**Kick-off: in-row precision cooling unit, air-cooled direct expansion**

Data-centre customers are packing more heat into each row than their room coolers can reach. We need a cooling unit that stands between server racks, takes air from the hot aisle and returns it cold to the cold aisle. Volume is 1,500 a year. It is a mid-priced product: cost matters, but downtime matters more.

**Fit**
- The bay is 600 mm wide, with racks hard against both sides. The racks are 2,000 mm high and 1,100 mm deep over their doors.
- Apart from cables and pipes, nothing stands more than 10 mm above the racks, 110 mm into the cold aisle or 10 mm into the hot aisle.
- Mass is at most 400 kg. Two people roll it in, and it must not tip on a 10° ramp.

**Duty**
- 20 kW of cooling with 38 °C air in and no more than 24 °C out, running continuously.
- Site staff set the outlet air to left or right.
- Add 2 kg/h of moisture to the air.
- If a fan fails, cooling goes on at reduced duty, with an alarm.

**Connections**
- An outdoor R-410A condenser by 5/8 in and 1/2 in copper lines, from above or below. Working pressure is 35 bar; our pipework must bear three times that.
- 460 V three-phase from above, on a 40 A breaker.
- Mains water, which must never be able to siphon back.
- There is no gravity drain. A blocked drain must stop the cooling before the floor gets wet.

**Service and safety**
- Routine service is from the aisles only. Outer doors open square to the row with the racks in place.
- Filters are the customers' stock size, 546 × 445 × 100 mm, changed by hand without tools.
- With the outer doors open, a 12 mm finger reaches no moving or live part.

---

**Air first, because everything else must leave room for it**

The brief asks for 20 kW. I size for 24.2 kW, so that a dirty filter or a hot day doesn't use up the duty at once. I cool the air by 17 K, from 38 to 21 °C. The flow is then 24,200 / (1.14 × 1,005 × 17) = 1.24 m³/s, about 4,470 m³/h.

Air enters at the rear, so the filters go in the rear door. One filter of the stock size would see 1.24 / (0.546 × 0.445) = 5.1 m/s. Two bring that down to 2.6 m/s, so two it is, one above the other.

One large fan would be simpler, but its failure ends all cooling. I take two 355 mm plug fans with electronic motors. Each is rated at 2,000 CFM (0.94 m³/s) and must move 0.62 m³/s; whether it can, against filters, coil and baffles, must still be worked out from its curve. They blow into the space behind the coil. I fit no back-draught flaps, so a dead fan lets some air run back. That saves parts and pressure loss, and costs duty in the fault case.

The coil is 442 × 1,524 mm on its face, 0.674 m², with four rows of tube. Air meets it at 1.24 / 0.674 = 1.8 m/s.

**Why the coil leans**

The compressor needs the lower rear, behind a bulkhead 450 mm from the frame's front and under a deck at 800 mm. The electrics need the upper front, 250 mm deep from 1,425 mm up. The coil passes between them.

An upright slab must stand behind the electric box. It is 88 mm deep, so at most 112 mm is left to the bulkhead. About 39% of the air must go down that gap to reach the coil below the deck, at 0.39 × 1.24 / (0.112 × 0.57) = 7.6 m/s, and the suction pipe and feeders have to share it. The racks' depth gives me nothing more.

Leaning the slab back by 12° puts its foot 80 mm from the front and its top behind the box. The gap at deck height becomes 156 mm. The same air now goes down it at 0.39 × 1.24 / (0.156 × 0.57) = 5.4 m/s. The price is an overhanging rear face that can drip. A gutter half way up catches what runs down it and leads it to the main pan. Drops that fall free from the top 170 mm would land on the deck, so that has to be tested; if any do, a second gutter must go in. Flanges at the slab's sides, the pan at its foot and a blank-off at its top stop air from going round.

Seven baffles stand behind the front grille. Each has 75 vanes lanced to 60° and two screws. Turned half round, it throws the other way.

**A cabinet that is closed last**

A welded frame would be stiff, but the coil with its flanges is 570 mm wide and the opening between the posts is 486 mm. The top and one side must stay open until the coil is in. So I rivet folded sheet: 2.3 mm galvanised posts, 1.5 mm galvanised walls, partitions that tie wall to wall, and a 3.4 mm base. The consequence is that a coil change means isolating the unit, unbrazing it and rolling it out.

The base has four swivel castors rated at 200 kg. On an uneven floor two diagonally opposite ones may carry nearly everything, 335 / 2 = 168 kg each. Levelling feet stand further out, 255 mm from the centreline, and screw up nearly 50 mm for rolling.

The racks block the sides, so the side panels' screws go in from front and rear. The fans hang on an inner door that swings rearward, with a tool-operated latch. The outer doors are 592 mm wide and turn on pivots 10 mm in from edge and face. Their hinge corners then stay inside the bay. Cords stop them at 95°. The filters slide out past the rear door's free edge after a finger lifts a spring leaf.

**Refrigerant and oil**

Six equal circuits feed the coil. Their ports lie 254 mm apart, so straight feeders would differ in length and share the liquid badly. Each feeder runs down, turns back and rises to its port, with the turn placed so that all six are 878 mm long. The header empties at its foot, so that oil leaves with the vapour. The expansion valve's bulb sits on a level run of the suction pipe, with the equaliser tapped after it.

A digital scroll compressor varies the duty. The discharge has a 35 bar hand-reset switch and a 125 °C thermostat. The hot gas and liquid lines end in capped stubs below the roof, within reach of a hatch. For piping from below, each line has a low loop to cut. The hot gas loop is over the floor opening; the liquid one is beside it and needs an offset of about 60 mm.

**Water**

The pan falls 1° to its outlet, and a pump with a tank lifts the condensate away. A float in the tank and another on the pan's rim each stop the compressor. An electrode cylinder makes 2.3 kg/h of steam for a lance in front of the coil, where the air has already been dried. Its water falls through a 25 mm air gap into an open cup, so the mains can't draw it back.

**Making 1,500 a year**

That volume suits laser cutting and the press brake, with one inside radius per gauge and, except in the grille, holes clear of bends. Perforated sheets and baffles go to the turret punch. The grille is three like lengths, cut through the cells so that the honeycomb runs on; I accept two butt joints in view. Visible steel is powder-coated. Pans are stainless, with welded corners. Refrigerant pipes are bent from soft copper with one radius each. Only the display's bezel and keypad earn moulds. I buy the fans, coil slab, compressor, valves, pump, humidifier, latches and switchgear.

**Building it**

Castors, feet, front posts and one wall go on the base. Pan, bulkhead, pump, humidifier and the high-side lines follow from above. The coil arrives with its header, feeders and suction pipe brazed on and leak-tested; then comes the compressor. The joints left are brazed under nitrogen. Deck, rear posts, fan wall, electric box, roof and second wall close the cabinet. Covers, side panels, doors and discharge panel finish it.

**Check against the brief**

- **Width and height:** height met, width only just. At 600 mm it fills the bay, so its tolerance must be minus only; the highest point, the head of the rear door's upper pivot screw, is 4.8 mm above the racks.
- **Depth:** met. The doors' faces are 1,100 mm apart. The display stands 97 mm into the cold aisle and the latch 3 mm into the hot aisle.
- **Mass:** met, at 335 kg.
- **10° ramp:** to be tested. With the castors trailed inwards the wheels stand 182 mm from the centreline, so a centre of gravity on the centreline must lie below 182 / tan 10° = 1,030 mm, and one to the side of it lower still.
- **Two people:** not shown. On that ramp the weight alone pulls with 335 × 9.81 × sin 10° = 571 N, 285 N each. The full push must be measured, and a winch specified if it is too much.
- **20 kW, 24 °C out:** sized for 24.2 kW and 21 °C, if the fans' curve allows the flow; to be tested with loaded filters.
- **Air to left or right:** met, baffle by baffle, but the discharge panel has to come off first, as the baffles are screwed on from behind.
- **Moisture:** 2.3 kg/h by the cylinder's rating; to be tested.
- **Fan failure:** the other fan runs on and the alarm is raised. The duty left, without flaps, is to be tested.
- **Pressure:** hoop stress at 35 bar is 3.5 × 15.9 / (2 × 1.0) = 28 MPa in the hot gas pipe, and the same in the liquid pipe. Three times that is 83 MPa, and the suction pipe would see 97 MPa at the same pressure, against a tensile strength of about 200 MPa for soft copper. Plain tube won't burst, but soft copper yields at about 70 MPa or less, so it will stretch. That stays open: the walls must grow, unless the buyer, still to be asked, counts only bursting. Joints and taps are to be tested.
- **Condenser lines:** met from above; met from below with the liquid line's offset.
- **Supply:** met. 8,600 / (1.73 × 460) = 10.8 A at unity power factor, and still far below 40 A at a poor one.
- **Back-siphoning:** met by the air gap.
- **Blocked drain:** two floats stop the compressor; to be tested with the outlet plugged. The humidifier empties into the same tank, so they must shut its fill and drain valves too.
- **Aisle service and doors:** met for routine work. The doors open to 95°, but the hinge corners clear the racks by only about 1 mm, so the bay must be true.
- **Filters:** met, without tools.
- **Finger:** met for moving parts and mains voltage. The display board's back can be touched when its door is open, but carries only 5 V. That won't hurt anyone, but it is a live part and so misses the brief: before release the board's back needs an insulating cover, which the model still lacks and which will have to come off when the board is changed. The fan guards' gaps are 9 mm, with a 10 mm ring at the centre. The widest way to the electrics, the latch slot beside their lid, is 11.5 mm. Tolerances may use up the last 0.5 mm, but the live terminals lie over 150 mm away, beyond an 80 mm test finger.

design.py (build123d, millimetres) builds the pieces and their assembly, and ends with product, the parts list, where each made piece names the folder of its shop programs. Its other words: bodies: what moves as one, the first standing still; joins: how the copies of a body hold; joints: a tree, each at 0 in the pose drawn; after: joints that move first; holds_by: the pair that keeps a setting, or hand, or load; stops: copies that meet at the end of a range; cables: drawn only; order: each copy with the way it comes from, and how far; show: about six seconds of the product at work; comes_out: pulls right out; slings: cloth or cord fast to two bodies; in_place: wound, tied or threaded where it sits; limbs: a latch, tab or flap that bends as part of its piece; yearly: how many are made in a year; spec: the ratings, loads, sizes and flows of such a product; aside: pushed off its place meanwhile; tools: tool points with their payload. Part 1 of 4:

FILE: design.py
"""In-row precision cooling unit, air-cooled, 24 kW. The frame's front face is y = 0; air runs from +y to -y."""
from functools import cache
from math import asin, atan2, copysign, cos, degrees, pi, radians, sin, tan

from build123d import *
from build123d.topology.shape_core import SkipClean


# Sheet gauges; every bend has an inside radius of one thickness
BASE, FRAME, DOOR, WALL, SKIN, THIN, MESH, PLAQUE = 3.42, 2.28, 1.9, 1.52, 1.21, 0.91, 0.76, 3.04
K_FACTOR = 0.38
RIVET_HOLE, PILOT, SHEET_HOLE, M5_HOLE, M8_HOLE, CLINCH_HOLE, BUSH_HOLE, PIPE_HOLE = 5.1, 3.3, 4.6, 5.5, 9, 6.4, 8, 20

# Cabinet
HALF, HEIGHT, DEPTH, SKIRT = 300, 2000, 1046, 40
INSIDE, POST_EDGE, POST_SIDE, LIP = 285, 243, 50, 35
FLOOR, DECK, ROOF = 85, 800, 1994
BULKHEAD, FAN_FRAME, COVER_X = 450, 800, POST_EDGE + 3
SIDE_H = (HEIGHT - SKIRT) / 2 - 1  # each side has a lower and an upper panel
TIE_X, TIE_Z = (229, 254), (FLOOR - 15, ROOF - 24)
FOAM = 12
SIDE_Z, INSULATION, INSULATION_R = (SKIRT, HEIGHT - SIDE_H), (SIDE_H - 5, DEPTH - 6), 3
CASTOR_X, CASTOR_Y, CASTOR_HOLES, WHEEL, TRAIL = 200, 112, (80, 60), 60, 18
FOOT_X, FOOT_Y, FOOT_HEX, FOOT_NUT, FOOT_COLLAR = 255, (46, DEPTH - 60), 22, 10, 14.8  # DIN 929 M12 weld nut
CLINCH_HOLES = (10.5, 5.4)  # in the base, for the M8 nuts and the snap studs
HATCH_Y, HATCH = 500, (360, 300)
PIPE_WAY, HOSE_WAY = ((-100, -10), (905, 1025)), ((-255, -190), (830, 875))  # openings in the floor

# Front and doors
FACE, DOOR_GAP, DOOR_X = 27, 6, HALF - 4  # the doors swing within the cabinet's width
PIVOT_IN, PIVOT_HOLE, END_PLAY, BLOCK, BLOCK_R, BLOCK_FOOT, DOOR_SWING = 10, 5.3, 0.8, 12.7, 6, 8, 95
NOSE_Y, NOSE_BASE, NOSE_FRONT, NOSE_BACK = -102, 215, 168, -9
DOOR_Z, PANEL_TOP, KICK = 1430, 1426, 112
REAR_DOOR_Z = (SKIRT, HEIGHT + DOOR - SKIN)  # both doors hang on blocks at the same height
GRILLES, GRILLE_ROWS = 3, 61
GRILLE_H = (PANEL_TOP - KICK - 2 * SKIN) / GRILLES
HEX, HEX_PITCH, FRONT_COLUMNS, FLANK_COLUMNS = 6.35, GRILLE_H / GRILLE_ROWS, 27, 13  # columns from the middle to a fold, and on from there
GRILLE_END = HEX_PITCH / 4  # below the middle of the first row
NOSE_HEX, NOSE_COLUMNS, NOSE_ROWS = 5.9, 12, 63
REAR_HEX, REAR_PITCH, REAR_COLUMNS, REAR_ROWS = 22.4, 24.4, 17, 22
BAFFLES, BAFFLE_PITCH, BAFFLE_X, BAFFLE_LIP = 7, 169, 204, 10
VANE, VANE_RISE, VANE_PITCH, VANES = (48, 12), 60, 14, 25
LATCH_X, LATCH_Z, REAR_LATCH_Z, LATCH_HOLE = 249, 1592, 1339, (25.4, 86.4)
LATCH_PIVOT, LATCH_CATCH, LATCH_LIFT, PAWL = (6, 26), 26, 50, 9
FILTER, FILTER_Z, FILTER_Y = (445, 100, 546), (1076, 1666), 1  # nominal 18 x 22 x 4 in, both above the compressor bay
FILTER_GAP, BEARER_X, LEAF, LEAF_ROOT, LEAF_LIFT = 5.5, 205, 0.76, 137, 3.5  # foam fills the gap, and takes up the filter's tolerance
FAN_DOOR_X, FAN_DOOR_Z, FAN_Z, FAN_WINDOW = (-232, 253), (830, 1950), (1105, 1660), 500
FAN_R, THROAT, RING_R, RING_H, FAN_H, FAN_LEG = 178, 117, 172, 45, 265, 197
BELL_R, GASKET, GUARD_PITCH, STAY_FOOT, STAY_TOP, RIB = 30, 8, 11, 170, 50, 25

# Display, in its own frame: x right, y up, z out of the door
BEZEL_Z, BEZEL_W, BEZEL_H, BEZEL_SIDE, BEZEL_T, BEZEL_WALL = 1577.5, 203, 221, 174, 14, 2.5
BAND_R, BAND_RISE, SCREEN, SCREEN_Y = 225, (8, 5), (122, 95), 14.5
KEY, KEY_Y, KEY_PITCH = (13, 8), -68.5, 12.5
KEYS = [(x, KEY_Y) for x in (-48, 8, 47.5)] + [(x, KEY_Y + k * KEY_PITCH) for x in (-16.5, 27.5) for k in (1, 0, -1)]
LAMPS = [(-32, KEY_Y + KEY_PITCH), (-32, KEY_Y)]
PCB, DISPLAY_BOARD, DISPLAY_BOARD_Y, BOARD_TOP, SWITCH_H = 1.6, (160, 162), -11, 3, 4.3
BOARD_BOSSES = [(s * x, y) for s in (-1, 1) for x, y in ((75, 64), (68, -50), (68, -84))]
DISPLAY_PLUG = (-50, 0)
DOOR_BOSSES = [(x, y) for x in (-91, 91) for y in (-70, 70)]

# Electric box
BOX_Z, BOX_BACK, BOX_LIP, RAIL_Z, FUSE_RAIL_AT, SWITCH_AT = 1425, 250, 1480, 1690, (-105, 1860), (120, 1835)
CONTROL_BOARD, CONTROL_MIDDLE, STANDOFF = (235, 100), (37.5, 0), 12 - WALL
CONTROL_HOLES = [(x, s * y) for x, y in ((-75, 45), (0, 31), (75, 45), (150, 45)) for s in (-1, 1)]
CONTROL_TERMINALS = [(-60 + 24 * k, 42) for k in range(6)] + [(-56 + 28 * k, -42) for k in range(5)] + [(x, y) for y in (42, -42) for x in (94, 124)] + [(-48, 42), (-24, 42)]

# Coil, in its own frame: x along the tubes, y with its depth, z up the slab
TILT, FINNED, SLAB_H, ROWS, ROW_PITCH, TUBE, TUBE_PITCH, CIRCUITS = 12, 442, 1524, 4, 22, 9.525, 25.4, 6
CHANNEL_X, PORT_Y, INLET_Y, INLET_L = 266, 30, 65, 25
FEED_X, FEED_Y, FEED_CIRCLE, FEED_TOP, FEED_RETURN, FEED_L, VALVE_Z = -241, 160, 10, 830, 42, 895, 900
SPACER, SPACER_AT, SPACER_T, SPACER_R, SPACER_HOLE = (58, 82), (-254, 139), 6, 2, 6.1
HEADER, HEADER_WALL, HEADER_ENDS, PORT_HOLE = 28.575, 2, (88, 1436), 9.6
SUCTION_FOOT, SUCTION_Y, SUCTION_TOP, BULB_X, BULB, TAP_X, EQUALISER_X = 62, 180, 575, 140, (13, 70), 40, 26
STEAM_X, LANCE_Y, LANCE_Z, JET = -268, -75, (540, 700, 1100), 4
PAN_W, GUTTER_W, PAN_H, PAN_EAR, OUTLET_Y, DRAIN, DRAIN_WALL = 394, 60, 40, 52, 354, 19.05, 1.2

# Compressor bay
COMPRESSOR_AT, COMPRESSOR_TURN, SHELL_R, FEET, MOUNT_H, SLEEVE = (145, 765), -25, 92.5, 190.5, 20, 30
SUCTION_AT, HOT_AT, UNLOADER_AT, HEAD_PORT, SWIVEL = (-232, 0, 275), (-148, 0, 410), (-80, 100, 195), (-20, 0, 480), 36  # from the compressor's foot
SWITCH_WAY, CAP_WAY, SENSOR_SLANT = 55, 145, 38  # the service valves' ports, and the liquid line's transducer
SUCTION, HOT_GAS, LIQUID, VENT, HOT_WALL, LIQUID_WALL, FEEDER, BRAZE_GAP, SOCKET = 22.225, 15.875, 12.7, 9.525, 1, 0.8, 6.35, 0.08, 10
LAGGING, LAGGING_TIES, SENSOR_Z, TAP_HOLE = 10, (480, 595, 635), 562, 6.4
HOT_RUN_Z, PATCH_X, HOT_TAP_X, THERMOSTAT_X = 665, 42, 146, 130
LINE_Y, LINE_Z, RISER_X, DRIER_X, DRIER_L, FITTING, NIPPLE, TEE_Y = 1000, 752, -205, 205, 130, 50, 60, 920
DRIER_Y = TEE_Y - FITTING / 2 - NIPPLE - DRIER_L / 2
HOT_LOOP, LIQUID_LOOP, STRAP_Z = (-90, 990), (-135, 868), 245
PIPE_CLAMP, CLAMP_PITCH, CLAMP_SLIT = (16, 42, 30), 26, 1  # DIN 3015-1, group 2
HANG, HANGER_HALF, HANGER_PITCH = DECK - WALL - LINE_Z, 16, 18
CHASE_X, CHASE_Y, CHASE_Z = HANG - INSIDE, (560, 605, 650, 695), (470, 1880)  # hot gas, liquid, and ways for water and drain hoses from above
STUB_L = CHASE_Z[1] - CHASE_Z[0] - 2
HUMIDIFIER_AT, SHELF_Z, SHELF_H, CYLINDER_Z, CUP, CUP_AT = (-197, 945), 352, 62, 48, 92, (-15, 12)
STEAM, STEAM_Z, STEAM_R, STEAM_JOINT = 22, 705, 37, 680
WATER, WATER_X, WATER_Z, WATER_HOLES, INLET_X = 6.35, -160, (195, 425), ((60, 205), (24, 420)), -40
FILL_CUP, FILL_CUP_AT, WEIR, AIR_GAP, CHAMBERS = (40, 70, 50), (790, 610), 35, 25, (18, -18)
PUMP_AT, DRAIN_Z, FLOAT_PORT, INLET_HOLE = (-210, 570), 120, (25, -60, 75), 24
HAND_HOLE, HAND_HOLE_AT = (120, 90), (-195, 285)
ROTALOCK, FLARE = (31.75, 2.117), (11.11, 1.27)  # 1 1/4-12 UNF and 7/16-20 UNF

X, Y, Z = Vector(1, 0, 0), Vector(0, 1, 0), Vector(0, 0, 1)
SIDES, CUT, UP = (-1, 1), Mode.SUBTRACT, (Align.CENTER, Align.CENTER, Align.MIN)


def seat(point, way):
    """Where a fastener's head bears, with z pointing out of the work."""
    return Plane(point, z_dir=way).location


def at(place, x=0, y=0, z=0):
    return (place * Pos(x, y, z)).position


def grid(w, h):
    return [(i * w / 2, j * h / 2) for i in SIDES for j in SIDES]


def honeycomb(columns, rows, z, pitch):
    return [((c - (columns - 1) / 2) * pitch * cos(radians(30)), z + (r + c % 2 / 2) * pitch) for c in range(columns) for r in range(rows)]


def grille_cells(first, last, rows):
    return [(c * COLUMN_PITCH, (r + c % 2 / 2) * HEX_PITCH) for c in range(first, last + 1) for r in rows]


# Frames of the sub-assemblies
REAR = Pos(0, DEPTH, 0) * Rot(0, 0, 180)
COIL = Pos(0, 80, 217) * Rot(-TILT, 0, 0)
PAN = Pos(0, 54, 197) * Rot(-1, 0, 0)
GUTTER = Pos(0, 328.2, 920)
DISPLAY = Pos(0, NOSE_Y, BEZEL_Z) * Rot(90, 0, 0)
PANEL = Pos(0, BOX_BACK - WALL, 0) * Rot(90, 0, 0)
CONTROL = PANEL * Pos(60, 1545, STANDOFF)
COMPRESSOR = Pos(*COMPRESSOR_AT, FLOOR + MOUNT_H) * Rot(0, 0, COMPRESSOR_TURN)
SUCTION_VALVE, HOT_VALVE, UNLOADER = (COMPRESSOR * Pos(p) for p in (SUCTION_AT, HOT_AT, UNLOADER_AT))
(SUCTION_X, SUCTION_BAY_Y, _), (HOT_X, HOT_Y, _) = SUCTION_VALVE.position, HOT_VALVE.position
SWITCH_PORT, CAP_PORT, SENSOR_PORT = X.rotate(Axis.Z, SWITCH_WAY), X.rotate(Axis.Z, CAP_WAY), -Z.rotate(Axis.Y, SENSOR_SLANT)
PRESSURE_SWITCH = HOT_VALVE * seat(SWITCH_PORT * 23, SWITCH_PORT)
SENSOR_TEE = Pos(DRIER_X, TEE_Y, LINE_Z)
SUCTION_TAP, HOT_TAP = seat((SUCTION_X, SUCTION_BAY_Y, SENSOR_Z), Y), seat((HOT_TAP_X, HOT_Y, HOT_RUN_Z), -Z)
TRANSDUCERS = [SUCTION_TAP * Pos(0, 0, 23), SENSOR_TEE * seat(SENSOR_PORT * 17, SENSOR_PORT)]
THERMOSTAT = Pos(THERMOSTAT_X, HOT_Y, HOT_RUN_Z) * Rot(0, 90, 0) * Rot(0, 0, 90)
HUMIDIFIER = Pos(*HUMIDIFIER_AT, SHELF_Z)
CYLINDER = HUMIDIFIER * Pos(0, 0, CYLINDER_Z)
FILLER = Pos(FILL_CUP[0] / 2 - INSIDE, *FILL_CUP_AT)
NOZZLE = Vector(0, CHAMBERS[0], FILL_CUP[2] + AIR_GAP + 6)
CLAMP_AT = Pos(*HOT_LOOP, STRAP_Z)
CLAMP_FACE, STAND_SIDE = PIPE_CLAMP[0] + CLAMP_SLIT / 2, HANGER_HALF + 2.5 * FRAME
CLAMP_STAND = CLAMP_AT * Pos(-CLAMP_FACE - STAND_SIDE, PIPE_CLAMP[1] / 2, FLOOR - STRAP_Z)
FANS = [Pos(0, FAN_FRAME + FACE - FRAME, z) * Rot(90, 0, 0) for z in FAN_Z]
CASTORS = [Pos(s * CASTOR_X, y, FLOOR - BASE) for s in SIDES for y in (CASTOR_Y, DEPTH - CASTOR_Y)]
AXLE = Pos(0, TRAIL, BASE + WHEEL / 2 - FLOOR)
FOOT_SEATS = [Pos(s * FOOT_X, y, FLOOR) for s in SIDES for y in FOOT_Y]
LATCHES = [Pos(LATCH_X, -FACE, LATCH_Z), REAR * Pos(LATCH_X, -FACE, REAR_LATCH_Z), Pos(205, FAN_FRAME + FACE, FAN_Z[0] + FAN_WINDOW / 2 - LATCH_CATCH) * Rot(0, 0, 180)]
STILE_MID = (SKIRT + PANEL_TOP) / 2
BAFFLE_Z = [STILE_MID + (k - (BAFFLES - 1) / 2) * BAFFLE_PITCH for k in range(BAFFLES)]
BULB_AT = COIL * Pos(BULB_X, SUCTION_Y, SUCTION_TOP) * Rot(0, 90, 0) * Rot(0, 0, 90)
BEARER_Y = FILTER_Y - FILTER_GAP - SKIN
UPPER_RAILS = [REAR * Pos(0, 0, z + FILTER[2] / 2 + FILTER_GAP) * Rot(0, 180, 0) for z in FILTER_Z]
CATCHES = [rail * Rot(0, 180, 0) * Pos(0, 16, SKIN) for rail in UPPER_RAILS]
DRAIN_COVER = Pos(HAND_HOLE_AT[0], BULKHEAD + WALL, HAND_HOLE_AT[1]) * Rot(-90, 0, 0)
TIES = [end * Pos(s * sum(TIE_X) / 2, 0, z) * Rot(90, 0, 0) for z in TIE_Z for end in (Pos(), REAR) for s in SIDES]
# Pipe straps and the pipes' diameters: on a stand, then on hangers from the deck and from the wall
STRAPS = [(Pos(*LIQUID_LOOP, STRAP_Z) * Rot(0, 0, 180), LIQUID),
          *[(Plane((x, y, LINE_Z), x_dir=-Z, z_dir=way).location, LIQUID) for x, y, way in ((-162, LINE_Y, -X), (DRIER_X, 570, Y), (DRIER_X, TEE_Y - (FITTING + NIPPLE) / 2, Y))],
          *[(Pos(CHASE_X, y, z) * Rot(180, 0, 0), d) for y, d in zip(CHASE_Y, (HOT_GAS, LIQUID)) for z in (1380, CHASE_Z[1] - 110)],
          *[(COIL * Pos(CHASE_X, LANCE_Y, z), SUCTION) for z in (LANCE_Z[1] + 30, LANCE_Z[2] - 35)]]
STAND_FOOT = STRAPS[0][0] * Pos(30, LIQUID / 2, FLOOR - STRAP_Z)
HANGER_FEET = [place * Pos(-HANG, d / 2) * Rot(0, 90, 0) for place, d in STRAPS[1:]]
# Cable clamps on the walls: level, then upright; the fans' cables go by the hinge side, the main loom by the other
LOOM, LOOM_HOLE, LOOMS = 32, 40, {-1: [(360, 1845), (660, 1845), (725, 1790), (725, 1510), (725, 1250)], 1: [(340, 1790), (480, 1790), (545, 1600), (545, 1230), (545, 860)]}
LOOM_CLAMPS = [Plane((s * INSIDE, y, z), x_dir=X * -s, z_dir=(Y if k < 2 else Z) * s).location for s in SIDES for k, (y, z) in enumerate(LOOMS[s])]

# Hinge blocks, lower then upper, of the display, rear and fan door; each door hangs on its upper block
PIVOT_X, PIVOT_Y = PIVOT_IN - DOOR_X, PIVOT_IN - FACE
HINGES = [place * Pos(0, 0, z + s * (t + 1 + BLOCK / 2)) * Rot(flip, 0, 0)
          for place, ends, t, flip in ((Pos(PIVOT_X, PIVOT_Y), (DOOR_Z, HEIGHT), SKIN, 0), (REAR * Pos(PIVOT_X, PIVOT_Y), REAR_DOOR_Z, DOOR, 0),
                                       (Pos(FAN_DOOR_X[0] + PIVOT_IN, FAN_FRAME - PIVOT_Y), FAN_DOOR_Z, FRAME, 180))
          for z, s in ((ends[0] + END_PLAY, 1), (ends[1], -1))]
PIVOTS = [seat(h.position + Z * s * BLOCK / 2, Z * s) for h, s in zip(HINGES, SIDES * 3)]
BLOCK_SCREWS = [seat((x, FRAME - PIVOT_Y, 0), Y) for x in (22.5, 36.5)]
HINGE_SCREWS = [h * s for h in HINGES for s in BLOCK_SCREWS]
POST_SCREWS = HINGE_SCREWS[:4] + [REAR * s for s in HINGE_SCREWS[4:6]]
FAN_REACH = Vector(-POST_EDGE, DEPTH) - Vector(*tuple(HINGES[4].position)[:2])
FAN_SWING = degrees(atan2(FAN_REACH.Y, FAN_REACH.X) - asin(PIVOT_IN / FAN_REACH.length))


def through_walls(spots, sides=SIDES):
    return [seat((s * (INSIDE + WALL), y, z), X * s) for s in sides for y, z in spots]


# Fasteners
RIVET_ROW = (75, 375, DEPTH - 375, DEPTH - 75)
COIL_ROW = (100, SLAB_H / 2, SLAB_H - 100)
BLANK_Y, BLANK_Z = at(COIL, z=SLAB_H).Y, at(COIL, z=SLAB_H).Z + 1
SKIRT_RIVETS = through_walls([(y, FLOOR - 25) for y in RIVET_ROW])
LOW_TIES, HIGH_TIES = ([[end * seat((s * x, -WALL, z), -Y) for end in (Pos(), REAR) for s in SIDES] for x in TIE_X] for z in TIE_Z)  # in the base or roof, and in the posts
POST_RIVETS = through_walls([(y, z) for y in (28, DEPTH - 28) for z in (70, 700, 1340, 1970)])
FAN_FRAME_RIVETS = through_walls([(FAN_FRAME - 20, z) for z in (880, 1395, 1910)])
ROOF_RIVETS = through_walls([(y, ROOF - 20) for y in RIVET_ROW])
BULKHEAD_RIVETS = through_walls([(BULKHEAD + 20, z) for z in (130, 410, 690)])
DECK_RIVETS = through_walls([(y, DECK - 20) for y in (540, 750, 960)])
COIL_RIVETS = through_walls([tuple(at(COIL, 0, -18, z))[1:] for z in COIL_ROW])
PAN_RIVETS = through_walls([tuple(at(PAN, 0, y, PAN_EAR))[1:] for y in (15, PAN_W - 15)])
BOX_RIVETS = through_walls([(90, BOX_Z + 20), (190, BOX_Z + 20), (BOX_BACK - 20, 1550), (BOX_BACK - 20, 1900)])
BLANK_RIVETS = through_walls([(y, BLANK_Z + 20) for y in (BOX_BACK + 30, BLANK_Y - 30)])
SHELF_RIVETS = through_walls([(HUMIDIFIER_AT[1] + y, SHELF_Z + 42) for y in (-40, 30)], [-1])
SLAB_RIVETS = [COIL * seat((s * (FINNED / 2 + 14), -WALL, z), -Y) for s in SIDES for z in COIL_ROW]
GUTTER_RIVETS = [GUTTER * seat((s * (FINNED / 2 + WALL), y, PAN_EAR), X * s) for s in SIDES for y in (15, GUTTER_W - 15)]
RING_SEATS = [Rot(0, 0, a) * seat((RING_R - 11, 0, -FRAME - WALL), -Z) for a in (45, 135, 225, 315)]
CLIP_RIVETS = [top * Pos(x, 0, LEAF) for top in CATCHES for x in (LEAF_ROOT - 27, LEAF_ROOT - 7)]
CLAMP_RIVETS = [place * seat((-WALL, LOOM / 2 + 10, 0), -X) for place in LOOM_CLAMPS]
HANGER_RIVETS = [foot * seat((s * HANGER_PITCH / 2, 18, -WALL), -Z) for foot in HANGER_FEET for s in SIDES]
DECK_HANGER_RIVETS = HANGER_RIVETS[:6]
BASE_RIVETS = SKIRT_RIVETS + LOW_TIES[0]
FRAME_RIVETS = POST_RIVETS + FAN_FRAME_RIVETS + SHELF_RIVETS + LOW_TIES[1] + HIGH_TIES[1]
WALL_RIVETS = ROOF_RIVETS + BULKHEAD_RIVETS + DECK_RIVETS + COIL_RIVETS + PAN_RIVETS + BOX_RIVETS + BLANK_RIVETS + HIGH_TIES[0] + CLAMP_RIVETS + HANGER_RIVETS[6:]
CASTOR_BOLTS = [c * seat((x, y, -3), -Z) for c in CASTORS for x, y in grid(*CASTOR_HOLES)]
MOUNTS = [Pos(*COMPRESSOR_AT, FLOOR) * Pos(x, y) for x, y in grid(FEET, FEET)]
SIDE_SCREWS = [end * seat((s * 271, -THIN, z + up), -Y) for end in (Pos(), REAR) for s in SIDES for z in SIDE_Z for up in (180, SIDE_H - 180)]
HATCH_SCREWS = [Pos(x, HATCH_Y + y, ROOF + SKIN) for x, y in grid(HATCH[0] + 24, HATCH[1] - 40)]
COVER_SCREWS, SILL_SCREWS = ([seat((s * 150, DEPTH + SKIN, z), Y) for s in SIDES] for z in (DECK - 20, FLOOR - 14))
DRAIN_SCREWS = [DRAIN_COVER * Pos(s * (HAND_HOLE[0] / 2 + 10), 0, SKIN) for s in SIDES]
BAFFLE_SCREWS = [seat((s * BAFFLE_X, THIN - SKIN, z), Y) for z in BAFFLE_Z for s in SIDES]
PANEL_SCREWS = [seat((s * 150, -SKIN, BOX_Z + 17), -Y) for s in SIDES]
PANEL_STUDS = [Pos(s * BAFFLE_X, 0, SKIRT + 20) * Rot(90, 0, 90) for s in SIDES]
LID_SCREWS = [seat((s * 180, -WALL, z), -Y) for z in (BOX_LIP - 12, ROOF - 20) for s in SIDES]
CHECK_SCREWS = [seat((0, -WALL, ROOF - 20), -Y), REAR * seat((0, 0, ROOF - 24), -Y)]

CHECK_STUDS = [seat((108, NOSE_Y + SKIN + 1, ROOF - 20), Y), REAR * seat((108, DOOR - FACE + 1, ROOF - 24), Y)]
BOND_STUDS = [end * seat((-240, t - FACE + 1, 1900), Y) for end, t in ((Pos(), SKIN), (REAR, DOOR))]
BOND_SCREWS = [end * seat((-254, 0, 1840), -Y) for end in (Pos(), REAR)] + [seat((-262, FAN_FRAME, 1300), Y), seat((-190, FAN_FRAME + FACE, 1382), Y)]
CLINCH_NUTS = [seat((s.position.X, WALL, s.position.Z), Y) for s in PANEL_SCREWS + LID_SCREWS + CHECK_SCREWS[:1]] + [CHECK_SCREWS[1] * seat((0, 0, -WALL), -Z)]
BRACKET_SEATS = [seat((x, y, -FRAME), -Z) for x, y in grid(100, 2 * FAN_LEG + 34) + [(-FAN_LEG - 17, s * (STAY_FOOT - 20)) for s in SIDES]]
MOTOR_SEATS = [Pos(x, y, FAN_H + 2 * FRAME) for x, y in grid(70, 70)]
STAY_EDGE = [Vector(-FAN_LEG - FRAME / 2, y, z) for y, z in ((STAY_FOOT, 20), (STAY_TOP, FAN_H - 20))]
STAY_WAY = STAY_EDGE[1] - STAY_EDGE[0]
CABLE_CLIPS = [[fan * Plane(STAY_EDGE[0] + STAY_WAY * u, X.cross(STAY_WAY), STAY_WAY).location for u in (0.2, 0.9)] for fan in FANS]
STAND_SCREWS = [foot * Pos(s * HANGER_PITCH / 2, 18, t) for foot, t in ((STAND_FOOT, WALL), (CLAMP_STAND, FRAME)) for s in SIDES]
PIPE_CLAMP_SCREWS = [CLAMP_AT * seat((CLAMP_FACE, s * CLAMP_PITCH / 2, 0), X) for s in SIDES]
STRAP_SCREWS = [place * seat((20, d / 2 - 2, 0), -Y) for place, d in STRAPS]
PUMP_SCREWS = [Pos(PUMP_AT[0] + x, PUMP_AT[1] + 112, FLOOR + 3) for x in (-40, 40)]
FLOOR_SCREWS = STAND_SCREWS + PUMP_SCREWS + SILL_SCREWS
HUMIDIFIER_SCREWS = [HUMIDIFIER * Pos(x, -44, 3) for x in (-60, 36)]
BAND_AT = CYLINDER * Pos(0, 0, 195)
BAND_SCREW = BAND_AT * seat((1 - INSIDE - HUMIDIFIER_AT[0], -88, 0), X)
CUP_SCREWS = [FILLER * seat((3 - FILL_CUP[0] / 2, s * (FILL_CUP[1] / 2 + 12), WEIR), X) for s in SIDES]
ELECTRODES = [Rot(0, 0, a) * Pos(36, 0, 222) for a in (0, 120, 240)]
CLOG_AT = seat((-INSIDE, 885, 1400), X)
CLOG_SCREWS = [CLOG_AT * Pos(x, 0, 3) for x in (-42, 42)]
TRANSFORMER_AT, EARTH_AT, EARTH_BAR, PROBE_AT = PANEL * Pos(-180, 1540), PANEL * Pos(220, 1860), PANEL * Pos(-65, 1545), Pos(-60, 120, BOX_Z + WALL)
GEAR_SCREWS = ([PANEL * Pos(x, RAIL_Z, 1) for x in (-205, 205)] + [PANEL * Pos(SWITCH_AT[0], SWITCH_AT[1] + y, 3) for y in (-73, 73)]
               + [TRANSFORMER_AT * Pos(x, y, 3) for x, y in grid(120, 60)] + [PANEL * Pos(*FUSE_RAIL_AT) * Pos(s * 100, 0, 1) for s in SIDES] + [EARTH_BAR * Pos(0, s * 58, 3) for s in SIDES])
RETURN_PROBE = seat((266, 880, DECK - WALL), -Z)
STANDOFFS = [CONTROL * Pos(x, y, -STANDOFF - WALL) for x, y in CONTROL_HOLES]
GLAND = seat((SWITCH_AT[0], BOX_BACK - WALL - 55, ROOF - WALL), -Z)
GROMMETS = [seat(p, Y) for p in ((220, BOX_BACK - WALL, 1780), (150, BULKHEAD, 645), (-235, BOX_BACK - WALL, 1780))]
DECK_WAYS, ROOF_WAYS = ([Pos(CHASE_X, y, z - WALL) for y in CHASE_Y] for z in (DECK, ROOF))
SIGNAL_WAY = Pos(220, 150, ROOF - WALL)  # for the cables of condenser, alarm, remote stop and rack sensors
BUSHES = [seat((-254, 0, 1500), Y), seat((-262, FAN_FRAME - FRAME, 1385), Y), seat((-NOSE_BASE - FRAME / 2, -17, 1510), X), Pos(-262, 900, ROOF - FRAME)]
BUFFERS = [end * seat((LATCH_X + 7, t - FACE, HEIGHT - 60), Y) for end, t in ((Pos(), SKIN), (REAR, DOOR))] + [seat((160, FAN_FRAME + FACE - FRAME, 1382), -Y)]
MODULES = {name: (width, [PANEL * Pos(x, z) for z in rails for x in places]) for name, width, rails, places in (
    ("Fuse holder", 54, (RAIL_Z, FUSE_RAIL_AT[1]), (-165, -105, -45)), ("Contactor", 45, [RAIL_Z], (20, 75)), ("Current sensor", 17.5, [RAIL_Z], [108.5]), ("Terminal block", 60, [RAIL_Z], [150]))}

# Pipes: centre line, diameter, wall, bend radius
PORTS = [(k + 0.5) * SLAB_H / CIRCUITS for k in range(CIRCUITS)]
FEEDS = [(FEED_X + FEED_CIRCLE * cos(radians(a)), FEED_Y + FEED_CIRCLE * sin(radians(a))) for a in (30, 90, 150, 330, 270, 210)]
RETURNS = [(x, y - FEED_RETURN) for x, y in FEEDS[3:]] * 2
TURNS = [(FEED_TOP + z + y - INLET_Y - FEED_L) / 2 for (_, y), z in zip(FEEDS, PORTS)]  # each feeder turns back where that makes all six equally long
ELBOW, DRAIN_TOP = at(COIL, CHANNEL_X - 8, SUCTION_Y, SUCTION_TOP), at(PAN, PUMP_AT[0], OUTLET_Y, WALL)
ALONG, ACROSS = at(COIL, z=1) - at(COIL), at(COIL, y=1) - at(COIL)
TAPS = [(at(COIL, TAP_X, SUCTION_Y, SUCTION_TOP), ALONG), (at(SUCTION_TAP), Y)]  # in the suction pipe: equaliser, transducer
LANCE = [at(COIL, x, LANCE_Y, z) for x, z in zip((STEAM_X, CHASE_X, CHASE_X), LANCE_Z)]
STEAM_TOP = Vector(*HUMIDIFIER_AT, STEAM_Z)
STEAM_TURN = [STEAM_TOP + (0, 76, 2), Vector(STEAM_X, STEAM_TOP.Y + 76, STEAM_Z + 30)]
STEAM_WAY, LANCE_WAY = (STEAM_TURN[0] - STEAM_TOP).normalized(), (LANCE[0] - STEAM_TURN[1]).normalized()
JETS = [at(COIL, CHASE_X, LANCE_Y, LANCE_Z[1] + 65 + 45 * k) for k in range(7)]
HOSE_ENDS = [CYLINDER * Pos(0, 0, 226), seat(STEAM_TOP - Z * 20, -Z), seat(STEAM_TOP + STEAM_WAY * 20, STEAM_WAY),
             seat(STEAM_TURN[1] + LANCE_WAY * (STEAM_TURN[1].Y - STEAM_JOINT), -LANCE_WAY)]
PIPES = {
    # it drains the header at its foot, and is narrow enough to carry the oil up
    "suction": ([at(COIL, CHANNEL_X, PORT_Y + 30, SUCTION_FOOT), at(COIL, CHANNEL_X, SUCTION_Y, SUCTION_FOOT), ELBOW, (SUCTION_X, ELBOW.Y, ELBOW.Z), (SUCTION_X, SUCTION_BAY_Y, ELBOW.Z),
                 at(SUCTION_VALVE, z=30)], SUCTION, 1.2, 45),
    "hot gas": ([at(HOT_VALVE, z=30), (HOT_X, HOT_Y, HOT_RUN_Z), (262, HOT_Y, HOT_RUN_Z), (262, 520, HOT_RUN_Z), (262, 520, 175), (-40, 520, 175),
                 (*HOT_LOOP, 100), (*HOT_LOOP, 360), (-128, 505, 320), (CHASE_X, CHASE_Y[0], 320), (CHASE_X, CHASE_Y[0], CHASE_Z[0] - 2)], HOT_GAS, HOT_WALL, 32),
    "liquid": ([(DRIER_X, DRIER_Y - DRIER_L / 2, LINE_Z), (DRIER_X, 485, LINE_Z), (DRIER_X, 485, 400), (-160, 485, 400), (*LIQUID_LOOP, 110), (*LIQUID_LOOP, 375),
                (CHASE_X, CHASE_Y[1], 375), (CHASE_X, CHASE_Y[1], CHASE_Z[0] - 2)], LIQUID, LIQUID_WALL, 26),
    "link": ([(DRIER_X, TEE_Y + FITTING / 2, LINE_Z), (DRIER_X, LINE_Y, LINE_Z), (1.5 * FITTING + NIPPLE, LINE_Y, LINE_Z)], LIQUID, LIQUID_WALL, 26),
    "riser": ([(-1.5 * FITTING - NIPPLE, LINE_Y, LINE_Z), (RISER_X, LINE_Y, LINE_Z), (RISER_X, 408, LINE_Z),
               at(COIL, FEED_X, FEED_Y + 80, VALVE_Z), at(COIL, FEED_X, FEED_Y + 25, VALVE_Z)], LIQUID, LIQUID_WALL, 26),
    "drain": ([DRAIN_TOP, at(PAN, PUMP_AT[0], OUTLET_Y, DRAIN_Z - DRAIN_TOP.Z + WALL), (PUMP_AT[0], PUMP_AT[1] - 85, DRAIN_Z)], DRAIN, DRAIN_WALL, 38),
    "equaliser": ([*[(FEED_X + EQUALISER_X, FEED_Y, VALVE_Z + z) for z in (0, 45)], *[(TAP_X, SUCTION_Y, z) for z in (VALVE_Z + 45, SUCTION_TOP + 7)]], FEEDER, LIQUID_WALL, 13),
    # from the room over the scrolls' piston to the unloader, in the compressor's frame
    "vent": ([HEAD_PORT, (-70, 0, HEAD_PORT[2]), *[(-190, -50, z) for z in (HEAD_PORT[2], UNLOADER_AT[2])], *[Vector(UNLOADER_AT) - X * x for x in (80, 20)]], VENT, LIQUID_WALL, 19),
    # the humidifier's feed rises behind the wall, clear of the cylinder's way out
    "water": ([(WATER_X, HUMIDIFIER_AT[1], WATER_Z[0]), *[(-INSIDE - WALL - WATER / 2, HUMIDIFIER_AT[1], z) for z in WATER_Z], at(HUMIDIFIER, INLET_X, 0, WATER_Z[1] - SHELF_Z)], WATER, LIQUID_WALL, 13),
    # it rises all the way, so that condensate runs back into the cylinder, and ends in the air that has left the coil
    "steam": ([at(HOSE_ENDS[3], z=24), *LANCE], SUCTION, 1.2, 45),
    **{k: ([(*down, FEED_TOP), (*down, turn), (*up, turn), (*up, z), (up[0], INLET_Y, z)], FEEDER, LIQUID_WALL, 13)
       for k, (down, up, turn, z) in enumerate(zip(FEEDS, RETURNS, TURNS, PORTS), 1)},
}
DOWNPIPE_AT, DOWNPIPE_L = (-150, GUTTER_W / 2), 670

NOSE = [(-NOSE_BASE, NOSE_BACK), (-NOSE_BASE, -FACE), (-NOSE_FRONT, NOSE_Y), (NOSE_FRONT, NOSE_Y), (NOSE_BASE, -FACE), (NOSE_BASE, NOSE_BACK)]
NOSE_FACES = [Plane((Vector(a) + b) / 2, x_dir=Vector(b) - a, z_dir=(Vector(b) - a).cross(Z)) for a, b in zip(NOSE[1:4], NOSE[2:5])]
NOSE_VENTS = [(face, honeycomb(NOSE_COLUMNS, NOSE_ROWS, DOOR_Z + 15, HEX_PITCH)) for face in NOSE_FACES[::2]]
# The grille's cells are laid out in the flat, with a column on each fold
FOLD, FLANK = radians(NOSE_FACES[0].z_dir.get_angle(NOSE_FACES[1].z_dir)), (Vector(NOSE[2]) - NOSE[1]).length
DEDUCTION = MESH * (4 * tan(FOLD / 2) - FOLD * (1 + K_FACTOR))
COLUMN_PITCH, LAST_COLUMN = (NOSE_FRONT - DEDUCTION / 2) / FRONT_COLUMNS, FRONT_COLUMNS + FLANK_COLUMNS
REAR_DOOR = [(-DOOR_X, -DOOR_GAP), (-DOOR_X, -FACE), (DOOR_X, -FACE), (DOOR_X, -DOOR_GAP)]
REAR_VENTS = [(Plane.XZ.offset(FACE), honeycomb(REAR_COLUMNS, REAR_ROWS, z - (REAR_ROWS - 0.5) * REAR_PITCH / 2, REAR_PITCH)) for z in FILTER_Z]
VANE_SPOTS = [((k - (VANES - 1) / 2) * VANE_PITCH, row * (VANE[0] + 3)) for row in (-1, 0, 1) for k in range(VANES)]


# Features, each added to the part that is being built
def fold(plane, corners, t, start, end):
    """A bent strip. Its section lies left of the corners; it runs from start to end on the third axis."""
    points = [Vector(c) for c in corners]
    lefts = [Z.cross(b - a).normalized() for a, b in zip(points, points[1:])]
    middle = [p + (m + n) * (t / 2 / (1 + m.dot(n))) for p, m, n in zip(points, lefts[:1] + lefts, lefts + lefts[-1:])]
    way = sum(plane.z_dir)
    with BuildSketch(plane.offset(start * way)) as section:
        with BuildLine():
            FilletPolyline(middle, radius=1.5 * t)
        trace(line_width=t)
    extrude(section.sketch, end - start, plane.z_dir * way)


def tray(x0, x1, z0, z1, face, edge, t):
    """An upright panel at y = face, with four flanges that reach to y = edge."""
    way, relief = (1 if edge > face else -1), 2.5 * t
    fold(Plane.XY, [(x0, edge), (x0, face), (x1, face), (x1, edge)][::way], t, z0 + relief, z1 - relief)
    fold(Plane.YZ, [(edge, z1), (face, z1), (face, z0), (edge, z0)][::way], t, x0 + relief, x1 - relief)


def block(x, y, z, mode=Mode.ADD):
    with Locations((min(x), min(y), min(z))):
        Box(*(abs(b - a) for a, b in (x, y, z)), align=Align.MIN, mode=mode)


def rod(start, way, d, length, mode=Mode.ADD):
    with Locations(seat(start, way)):
        Cylinder(d / 2, length, align=UP, mode=mode)


def pierce(seats, d, place=Pos(), reach=6):
    """Holes under fasteners, in a piece that stands at place."""
    with Locations([place.inverse() * s for s in seats]):
        Cylinder(d / 2, 2 * reach, mode=CUT)


@cache
def vent_row(width, height, cells, across, t):
    with BuildPart() as part:
        with BuildSketch():
            Rectangle(width, height, align=(Align.CENTER, Align.MIN))
            with Locations(*cells):
                RegularPolygon(across / 2, 6, major_radius=False, mode=CUT)
        extrude(amount=-t)
    return part.solid()


def perforated(part, vents, across, pitch, t):
    """Lets each field of cells into the sheet as a stack of like rows."""
    windows, rows = [], []
    for face, cells in vents:
        heights = [z for x, z in cells if x == cells[0][0]]
        width, levels = 2 * cells[-1][0] + 1.2 * across, [heights[0] - pitch / 2, *heights[1:], heights[-1] + pitch]
        windows.append(face * Pos(0, levels[0]) * Box(width, levels[-1] - levels[0], 3 * t, align=(Align.CENTER, Align.MIN, Align.CENTER)))
        for a, b in zip(levels, levels[1:]):
            reached = tuple((x, round(z - a, 6)) for x, z in cells if a - across / 2 < z < b + across / 2)
            rows.append(face * Pos(0, a) * vent_row(width, round(b - a, 6), reached, across, t))
    with SkipClean():
        return part.cut(*windows).fuse(*rows, glue=True) if vents else part


def turned(profile, axis=Axis.Z, mode=Mode.ADD):
    with BuildSketch(Plane.XZ) as section:
        Polygon(*profile, align=None)
    revolve(section.sketch, axis, mode=mode)


def latch_hole(latch):
    with Locations(latch):
        Box(LATCH_HOLE[0], 6, LATCH_HOLE[1], mode=CUT)


def pipe(points, d, wall, radius):
    with BuildPart() as part:
        with BuildLine() as path:
            FilletPolyline(points, radius=radius)
        with BuildSketch(Plane(points[0], z_dir=Vector(points[1]) - points[0])):
            Circle(d / 2)
            Circle(d / 2 - wall, mode=CUT)
        sweep(path=path.wire())
    return part.part


def tube(d, wall, length):
    with BuildPart() as part:
        Cylinder(d / 2, length, align=UP)
        Cylinder(d / 2 - wall, length, align=UP, mode=CUT)
    return part.part


def plate(w, h, t, radius):
    with BuildPart() as part:
        with BuildSketch():
            RectangleRounded(w, h, radius)
        extrude(amount=t)
    return part.part


# Cabinet
def lid(top, edge, t):
    """A level sheet between the posts, with four flanges hanging down."""
    fold(Plane.YZ, [(DEPTH, edge), (DEPTH, top), (0, top), (0, edge)], t, 3 - POST_EDGE, POST_EDGE - 3)
    fold(Plane.XZ, [(INSIDE, edge), (INSIDE, top), (-INSIDE, top), (-INSIDE, edge)], t, POST_SIDE + 5, DEPTH - POST_SIDE - 5)
    relief = 2 * t + 4
    block((relief - INSIDE, INSIDE - relief), (relief, DEPTH - relief), (top - t, top))


def make_base():
    with BuildPart() as part:
        lid(FLOOR, SKIRT, BASE)
        for opening in (PIPE_WAY, HOSE_WAY):
            block(*opening, (SKIRT, FLOOR), CUT)
        pierce(BASE_RIVETS, RIVET_HOLE)
        pierce(CASTOR_BOLTS, M8_HOLE, reach=8)
        pierce(MOUNTS, CLINCH_HOLES[0])
        pierce(FOOT_SEATS, FOOT_COLLAR)
        pierce(PANEL_STUDS, CLINCH_HOLES[1])
        pierce(FLOOR_SCREWS, 5, reach=8)
    return part.part


def make_roof():
    with BuildPart() as part:
        lid(ROOF, ROOF - LIP, WALL)
        with Locations((0, HATCH_Y, ROOF)):
            Box(*HATCH, 6, mode=CUT)
        pierce(ROOF_RIVETS + HIGH_TIES[0], RIVET_HOLE)
        pierce(ROOF_WAYS + [SIGNAL_WAY], PIPE_HOLE)
        pierce(HATCH_SCREWS, PILOT)
        pierce(CLINCH_NUTS, CLINCH_HOLE)
        pierce([GLAND], 32.5)
        pierce(BUSHES, BUSH_HOLE)
    return part.part


def make_hatch():
    with BuildPart() as part:
        add(plate(HATCH[0] + 48, HATCH[1] + 30, SKIN, 5))
        pierce(HATCH_SCREWS, SHEET_HOLE, Pos(0, HATCH_Y, ROOF))
    return part.part


def post(s):
    fold(Plane.XY, [(s * INSIDE, POST_SIDE), (s * INSIDE, 0), (s * POST_EDGE, 0)][::-s], FRAME, SKIRT, HEIGHT)
    pierce(POST_RIVETS + LOW_TIES[1] + HIGH_TIES[1], RIVET_HOLE)
    pierce(SIDE_SCREWS, 5)


def make_hinge_post():
    with BuildPart() as part:
        post(-1)
        pierce(POST_SCREWS, M5_HOLE)
        pierce(BOND_SCREWS, 5)
        pierce(BUSHES, BUSH_HOLE)
    return part.part

def make_latch_post():
    with BuildPart() as part:
        post(1)
        for z in (LATCH_Z, REAR_LATCH_Z):
            block((POST_EDGE, LATCH_X + PAWL / 2 + 1), (0, FRAME), (z - 5, z + LATCH_CATCH), CUT)
    return part.part


def make_corner_tie():
    """It joins a post to the base or the roof."""
    pitch = TIE_X[1] - TIE_X[0]
    with BuildPart() as part:
        add(plate(pitch + 20, 18, WALL, 3))
        pierce([Pos(s * pitch / 2) for s in SIDES], RIVET_HOLE)
    return part.part


def make_wall():
    """One piece for both sides."""
    with BuildPart() as part:
        block((0, WALL), (0, DEPTH), (SKIRT, HEIGHT))
        far_side = [Pos(-2 * (INSIDE + WALL)) * s for s in CLAMP_RIVETS]
        pierce(SKIRT_RIVETS + FRAME_RIVETS + WALL_RIVETS + far_side, RIVET_HOLE, Pos(-INSIDE - WALL))
        pierce(CLOG_SCREWS + CUP_SCREWS + [BAND_SCREW], PILOT, Pos(-INSIDE - WALL))
        for d, z in WATER_HOLES:
            rod((0, HUMIDIFIER_AT[1], z), X, d, WALL, CUT)
    return part.part


def make_side_panel():
    """One piece for all four places, notched for the hinge blocks at each of them."""
    with BuildPart() as part:
        fold(Plane.XY, [(-266, DEPTH + THIN), (-HALF, DEPTH + THIN), (-HALF, -THIN), (-266, -THIN)], THIN, 3, SIDE_H - 3)
        fold(Plane.XZ, [(-INSIDE - 2, SIDE_H), (-HALF, SIDE_H), (-HALF, 0), (-INSIDE - 2, 0)], THIN, 2, DEPTH - 2)
        with Locations([(-266, 0, h.position.Z - z) for h in HINGES[:3] for z in SIDE_Z]):
            Box(20, 4, 20, mode=CUT)
        pierce(SIDE_SCREWS, M5_HOLE, Pos(0, 0, SKIRT))
    return part.part


def make_insulation():
    return plate(*INSULATION, FOAM, INSULATION_R)


def make_bulkhead():
    # It parts the coil's room from the compressor bay, and has slots for the pipes
    with BuildPart() as part:
        fold(Plane.XY, [(-INSIDE, BULKHEAD + LIP), (-INSIDE, BULKHEAD), (INSIDE, BULKHEAD), (INSIDE, BULKHEAD + LIP)], WALL, FLOOR + 5, DECK - LIP - 5)
        block((4 - INSIDE, INSIDE - 4), (BULKHEAD, BULKHEAD + WALL), (FLOOR, DECK - 4))
        for x, z, d in ((SUCTION_X, ELBOW.Z, SUCTION + 2 * LAGGING), (RISER_X, LINE_Z, PIPE_HOLE)):
            rod((x, BULKHEAD, z), Y, d, WALL, CUT)
            block((x - d / 2, x + d / 2), (BULKHEAD, BULKHEAD + WALL), (z, DECK), CUT)
        rod((PUMP_AT[0], BULKHEAD, DRAIN_Z), Y, DRAIN + 2, WALL, CUT)
        block((-INSIDE, STEAM_X + 14), (BULKHEAD, BULKHEAD + LIP), (STEAM_Z + 30, DECK), CUT)
        with Locations(DRAIN_COVER):
            Box(*HAND_HOLE, 6, mode=CUT)
        pierce(BULKHEAD_RIVETS, RIVET_HOLE)
        pierce(DRAIN_SCREWS, PILOT)
        pierce(GROMMETS, LOOM_HOLE)
    return part.part


def make_drain_cover():
    """It closes the hand hole over the pan's outlet."""
    with BuildPart() as part:
        add(plate(HAND_HOLE[0] + 40, HAND_HOLE[1] + 20, SKIN, 5))
        pierce(DRAIN_SCREWS, SHEET_HOLE, DRAIN_COVER)
    return part.part


def make_deck():
    with BuildPart() as part:
        fold(Plane.YZ, [(DEPTH - 6, DECK), (BULKHEAD - WALL, DECK), (BULKHEAD - WALL, DECK - LIP)], WALL, 4 - INSIDE, INSIDE - 4)
        fold(Plane.YZ, [(DEPTH, DECK - LIP), (DEPTH, DECK), (FAN_FRAME, DECK)], WALL, 3 - POST_EDGE, POST_EDGE - 3)
        fold(Plane.XZ, [(INSIDE, DECK - LIP), (INSIDE, DECK), (-INSIDE, DECK), (-INSIDE, DECK - LIP)], WALL, BULKHEAD + 4, DEPTH - POST_SIDE - 5)
        pierce(DECK_RIVETS + DECK_HANGER_RIVETS, RIVET_HOLE)
        pierce(DECK_WAYS, PIPE_HOLE)
        pierce(COVER_SCREWS, PILOT)
        pierce([RETURN_PROBE], 10)
    return part.part


def make_bay_cover():
    """It laps over the posts and clears their ties. Its top flange is its grip."""
    with BuildPart() as part:
        fold(Plane.YZ, [(DEPTH + 18, DECK - 2), (DEPTH, DECK - 2), (DEPTH, FLOOR - 22)], SKIN, -COVER_X, COVER_X)
        for s in SIDES:
            block((s * (TIE_X[0] - 12), s * INSIDE), (DEPTH, DEPTH + SKIN), (SKIRT, FLOOR - 4), CUT)
        pierce(COVER_SCREWS + SILL_SCREWS, M5_HOLE)
    return part.part


def make_blank_off():
    with BuildPart() as part:
        fold(Plane.XZ, [(-INSIDE, BLANK_Z + LIP), (-INSIDE, BLANK_Z), (INSIDE, BLANK_Z), (INSIDE, BLANK_Z + LIP)], WALL, BOX_BACK, BLANK_Y + 2)
        pierce(BLANK_RIVETS, RIVET_HOLE)
    return part.part


def make_hinge_block(drilled=True):
    back = -PIVOT_Y
    with BuildPart() as part:
        with BuildSketch():
            Polygon((0, -BLOCK_R), (19.5, -BLOCK_R), (19.5, back - BLOCK_FOOT), (43, back - BLOCK_FOOT), (43, back), (13.5, back), (13.5, BLOCK_R), (0, BLOCK_R), align=None)
            Circle(BLOCK_R)
        extrude(amount=BLOCK / 2, both=True)
        if drilled:
            pierce([Pos()], 4, reach=BLOCK)
            pierce(BLOCK_SCREWS, 5, reach=FRAME + BLOCK_FOOT)
    return part.part


# Display door
def make_hinge_stile():
    with BuildPart() as part:
        tray(-DOOR_X, -NOSE_BASE, DOOR_Z, HEIGHT, -FACE, -DOOR_GAP, SKIN)
        pierce(PIVOTS[:2], PIVOT_HOLE)
        pierce(BUSHES[2:3], BUSH_HOLE)
    return part.part


def make_latch_stile():
    with BuildPart() as part:
        tray(NOSE_BASE, DOOR_X, DOOR_Z, HEIGHT, -FACE, -DOOR_GAP, SKIN)
        latch_hole(LATCHES[0])
    return part.part


def make_nose(vents=NOSE_VENTS):
    with BuildPart() as part:
        fold(Plane.XY, NOSE, SKIN, DOOR_Z + SKIN, HEIGHT - SKIN)
        with Locations(DISPLAY * Pos(0, DISPLAY_BOARD_Y + 2)):
            Box(DISPLAY_BOARD[0] + 2, DISPLAY_BOARD[1] - 2, 6, mode=CUT)
        pierce([DISPLAY * Pos(x, y) for x, y in DOOR_BOSSES], 3.3)
        pierce(BUSHES[2:3], BUSH_HOLE)
    return perforated(part.part, vents, NOSE_HEX, HEX_PITCH, SKIN)


def make_nose_cap():
    with BuildPart() as part:
        with BuildSketch() as outline:
            Polygon(*NOSE, align=None)
            fillet(outline.vertices().sort_by(Axis.Y)[:4], 2 * SKIN)
        extrude(amount=SKIN)
    return part.part


def make_badge():
    return plate(64, 56, PLAQUE, 2)


def make_nameplate():
    return plate(73, 33, PLAQUE, 1)


def bezel_body(inset):
    """The bezel as a solid lump, so much smaller all round: a plateau with a barrel-shaped band across it."""
    w, h, side = BEZEL_W / 2 - inset, BEZEL_H / 2 - inset, BEZEL_SIDE / 2 - 0.65 * inset
    middle, ends = (BAND_R - inset - BAND_RISE[0] + rise for rise in BAND_RISE)
    centre = Vector(0, SCREEN_Y, BEZEL_T + BAND_RISE[0] - BAND_R)
    with BuildPart() as body:
        with BuildSketch(Plane(centre)) as barrel:
            with BuildLine():
                ThreePointArc((3.5 - w, -ends), (0, -middle), (w - 3.5, -ends))
                Polyline((w - 3.5, -ends), (w - 1, 12 - ends), (1 - w, 12 - ends), (3.5 - w, -ends))
            make_face()
            fillet(barrel.vertices().sort_by(Axis.Y)[:2], 3.5 - inset)
        revolve(axis=Axis(centre, -X), revolution_arc=180)
        split(bisect_by=Plane.XY.offset(BEZEL_T / 2))
        with BuildSketch() as outline:
            with BuildLine():
                for s in SIDES:
                    ThreePointArc((-w, s * side), (0, s * h), (w, s * side))
                    Line((s * w, -side), (s * w, side))
            make_face()
            fillet(outline.vertices(), 9 - inset)
        plateau = extrude(amount=BEZEL_T - inset, taper=2, mode=Mode.PRIVATE)
        add(plateau.fillet(3 - inset, plateau.edges().group_by(Axis.Z)[-1]))
    return body.part


def screen_window(grow, taper, mode=Mode.ADD):
    with BuildSketch(Plane((0, SCREEN_Y, BEZEL_T - BEZEL_WALL))) as window:
        Rectangle(SCREEN[0] + 2 * grow, SCREEN[1] + 2 * grow)
    extrude(window.sketch, BEZEL_T, taper=taper, mode=mode)


def make_bezel():
    bosses = [(*p, BOARD_TOP) for p in BOARD_BOSSES] + [(*p, 0) for p in DOOR_BOSSES]
    with BuildPart() as room:
        add(bezel_body(BEZEL_WALL))
        screen_window(1.5, -5, CUT)
        with Locations(bosses):
            Cone(3, 3.3, BEZEL_T + 3, align=UP, mode=CUT)
    with BuildPart() as part:
        add(bezel_body(0))
        add(room.part, mode=CUT)
        screen_window(0, -5, CUT)
        for x, y, z in bosses:
            with Locations((x, y, z)):
                Cone(1.2, 1.08, BEZEL_T - 0.8 * BEZEL_WALL - z, align=UP, mode=CUT)
        with BuildSketch(Plane.XY.offset(BEZEL_T)):
            with Locations(KEYS):
                SlotOverall(KEY[0] + 0.6, KEY[1] + 0.6)
            with Locations(LAMPS):
                Circle(1.7)
        extrude(amount=-BEZEL_WALL, mode=CUT)
    return part.part


def make_keypad():
    under = BEZEL_T - BEZEL_WALL
    with BuildPart() as part:
        with BuildSketch(Plane((0, KEY_Y, under))):
            RectangleRounded(120, 43, 4)
        extrude(amount=BOARD_TOP - under)
        with BuildSketch(Plane((0, KEY_Y, under - 0.8))):
            RectangleRounded(116, 39, 2)
        extrude(amount=-under, mode=CUT)
        with BuildSketch(Plane.XY.offset(under)):
            with Locations(KEYS):
                SlotOverall(*KEY)
        extrude(amount=5.5)
        fillet(part.edges().group_by(Axis.Z)[-1], 2.5)
        for x, y in KEYS:
            rod((x, y, under), -Z, 4, under - BOARD_TOP - SWITCH_H - 0.5)
        for x, y in LAMPS:
            rod((x, y, under), Z, 3, BEZEL_WALL + 0.5)
    return part.part


def board(size, centre, holes):
    with BuildPart() as part:
        with BuildSketch():
            with Locations(centre):
                Rectangle(*size)
            with Locations(holes):
                Circle(1.6, mode=CUT)
        extrude(amount=PCB)
    return part.part


def make_display_board():
    return board(DISPLAY_BOARD, (0, DISPLAY_BOARD_Y), BOARD_BOSSES)


def make_control_board():
    return board(CONTROL_BOARD, CONTROL_MIDDLE, CONTROL_HOLES)


# Discharge panel
def make_panel_stile():
    with BuildPart() as part:
        fold(Plane.XY, [(-DOOR_X, -DOOR_GAP), (-DOOR_X, -FACE), (-NOSE_BASE, -FACE), (-NOSE_BASE, -2 * SKIN), (-190, -2 * SKIN)], SKIN, SKIRT - STILE_MID, STILE_MID - SKIRT)
        pierce(BAFFLE_SCREWS, PILOT, Pos(0, 0, STILE_MID))
        with BuildSketch(Plane.XZ):
            with Locations([(-BAFFLE_X, s * (STILE_MID - PANEL_STUDS[0].position.Z)) for s in SIDES]):
                SlotOverall(7, 4.2)
        extrude(amount=3 * SKIN, mode=CUT)
    return part.part


def grille_band(low, high, rows=(-1, 0, 1)):
    """The folded mesh between two heights, with these rows of cells."""
    flank = NOSE_FRONT - DEDUCTION + FLANK / 2
    spans = [(-flank, -LAST_COLUMN, -FRONT_COLUMNS), (0, -FRONT_COLUMNS, FRONT_COLUMNS), (flank, FRONT_COLUMNS, LAST_COLUMN)]
    cell = hexagon(HEX, 2 * MESH)
    with BuildPart() as part:
        fold(Plane.XY, NOSE, MESH, low, high)
        if rows:
            with Locations([face * Pos(x - middle, z, -1.5 * MESH) for face, (middle, *columns) in zip(NOSE_FACES, spans) for x, z in grille_cells(*columns, rows)]):
                add(cell, mode=CUT)
    return part.part


def make_grille():
    """Its ends are sheared through the cells."""
    row = grille_band(0, HEX_PITCH).solid()
    rows = [Pos(0, 0, k * HEX_PITCH) * row for k in range(GRILLE_ROWS - 1)]
    ends = grille_band(-GRILLE_END, 0), Pos(0, 0, GRILLE_H - HEX_PITCH) * grille_band(0, HEX_PITCH - GRILLE_END)
    with SkipClean():
        return rows[0].fuse(*rows[1:], *[piece for end in ends for piece in end.solids()], glue=True)


def make_kick_rail():
    with BuildPart() as part:
        tray(-NOSE_BASE, NOSE_BASE, SKIRT, KICK - 1, -FACE, NOSE_BACK, SKIN)
    return part.part


def make_top_rail():
    with BuildPart() as part:
        block((3 - NOSE_BASE, NOSE_BASE - 3), (-SKIN, 0), (BAFFLE_Z[-1] + BAFFLE_PITCH / 2, BOX_Z + 28))
        pierce(PANEL_SCREWS, 7)
    return part.part
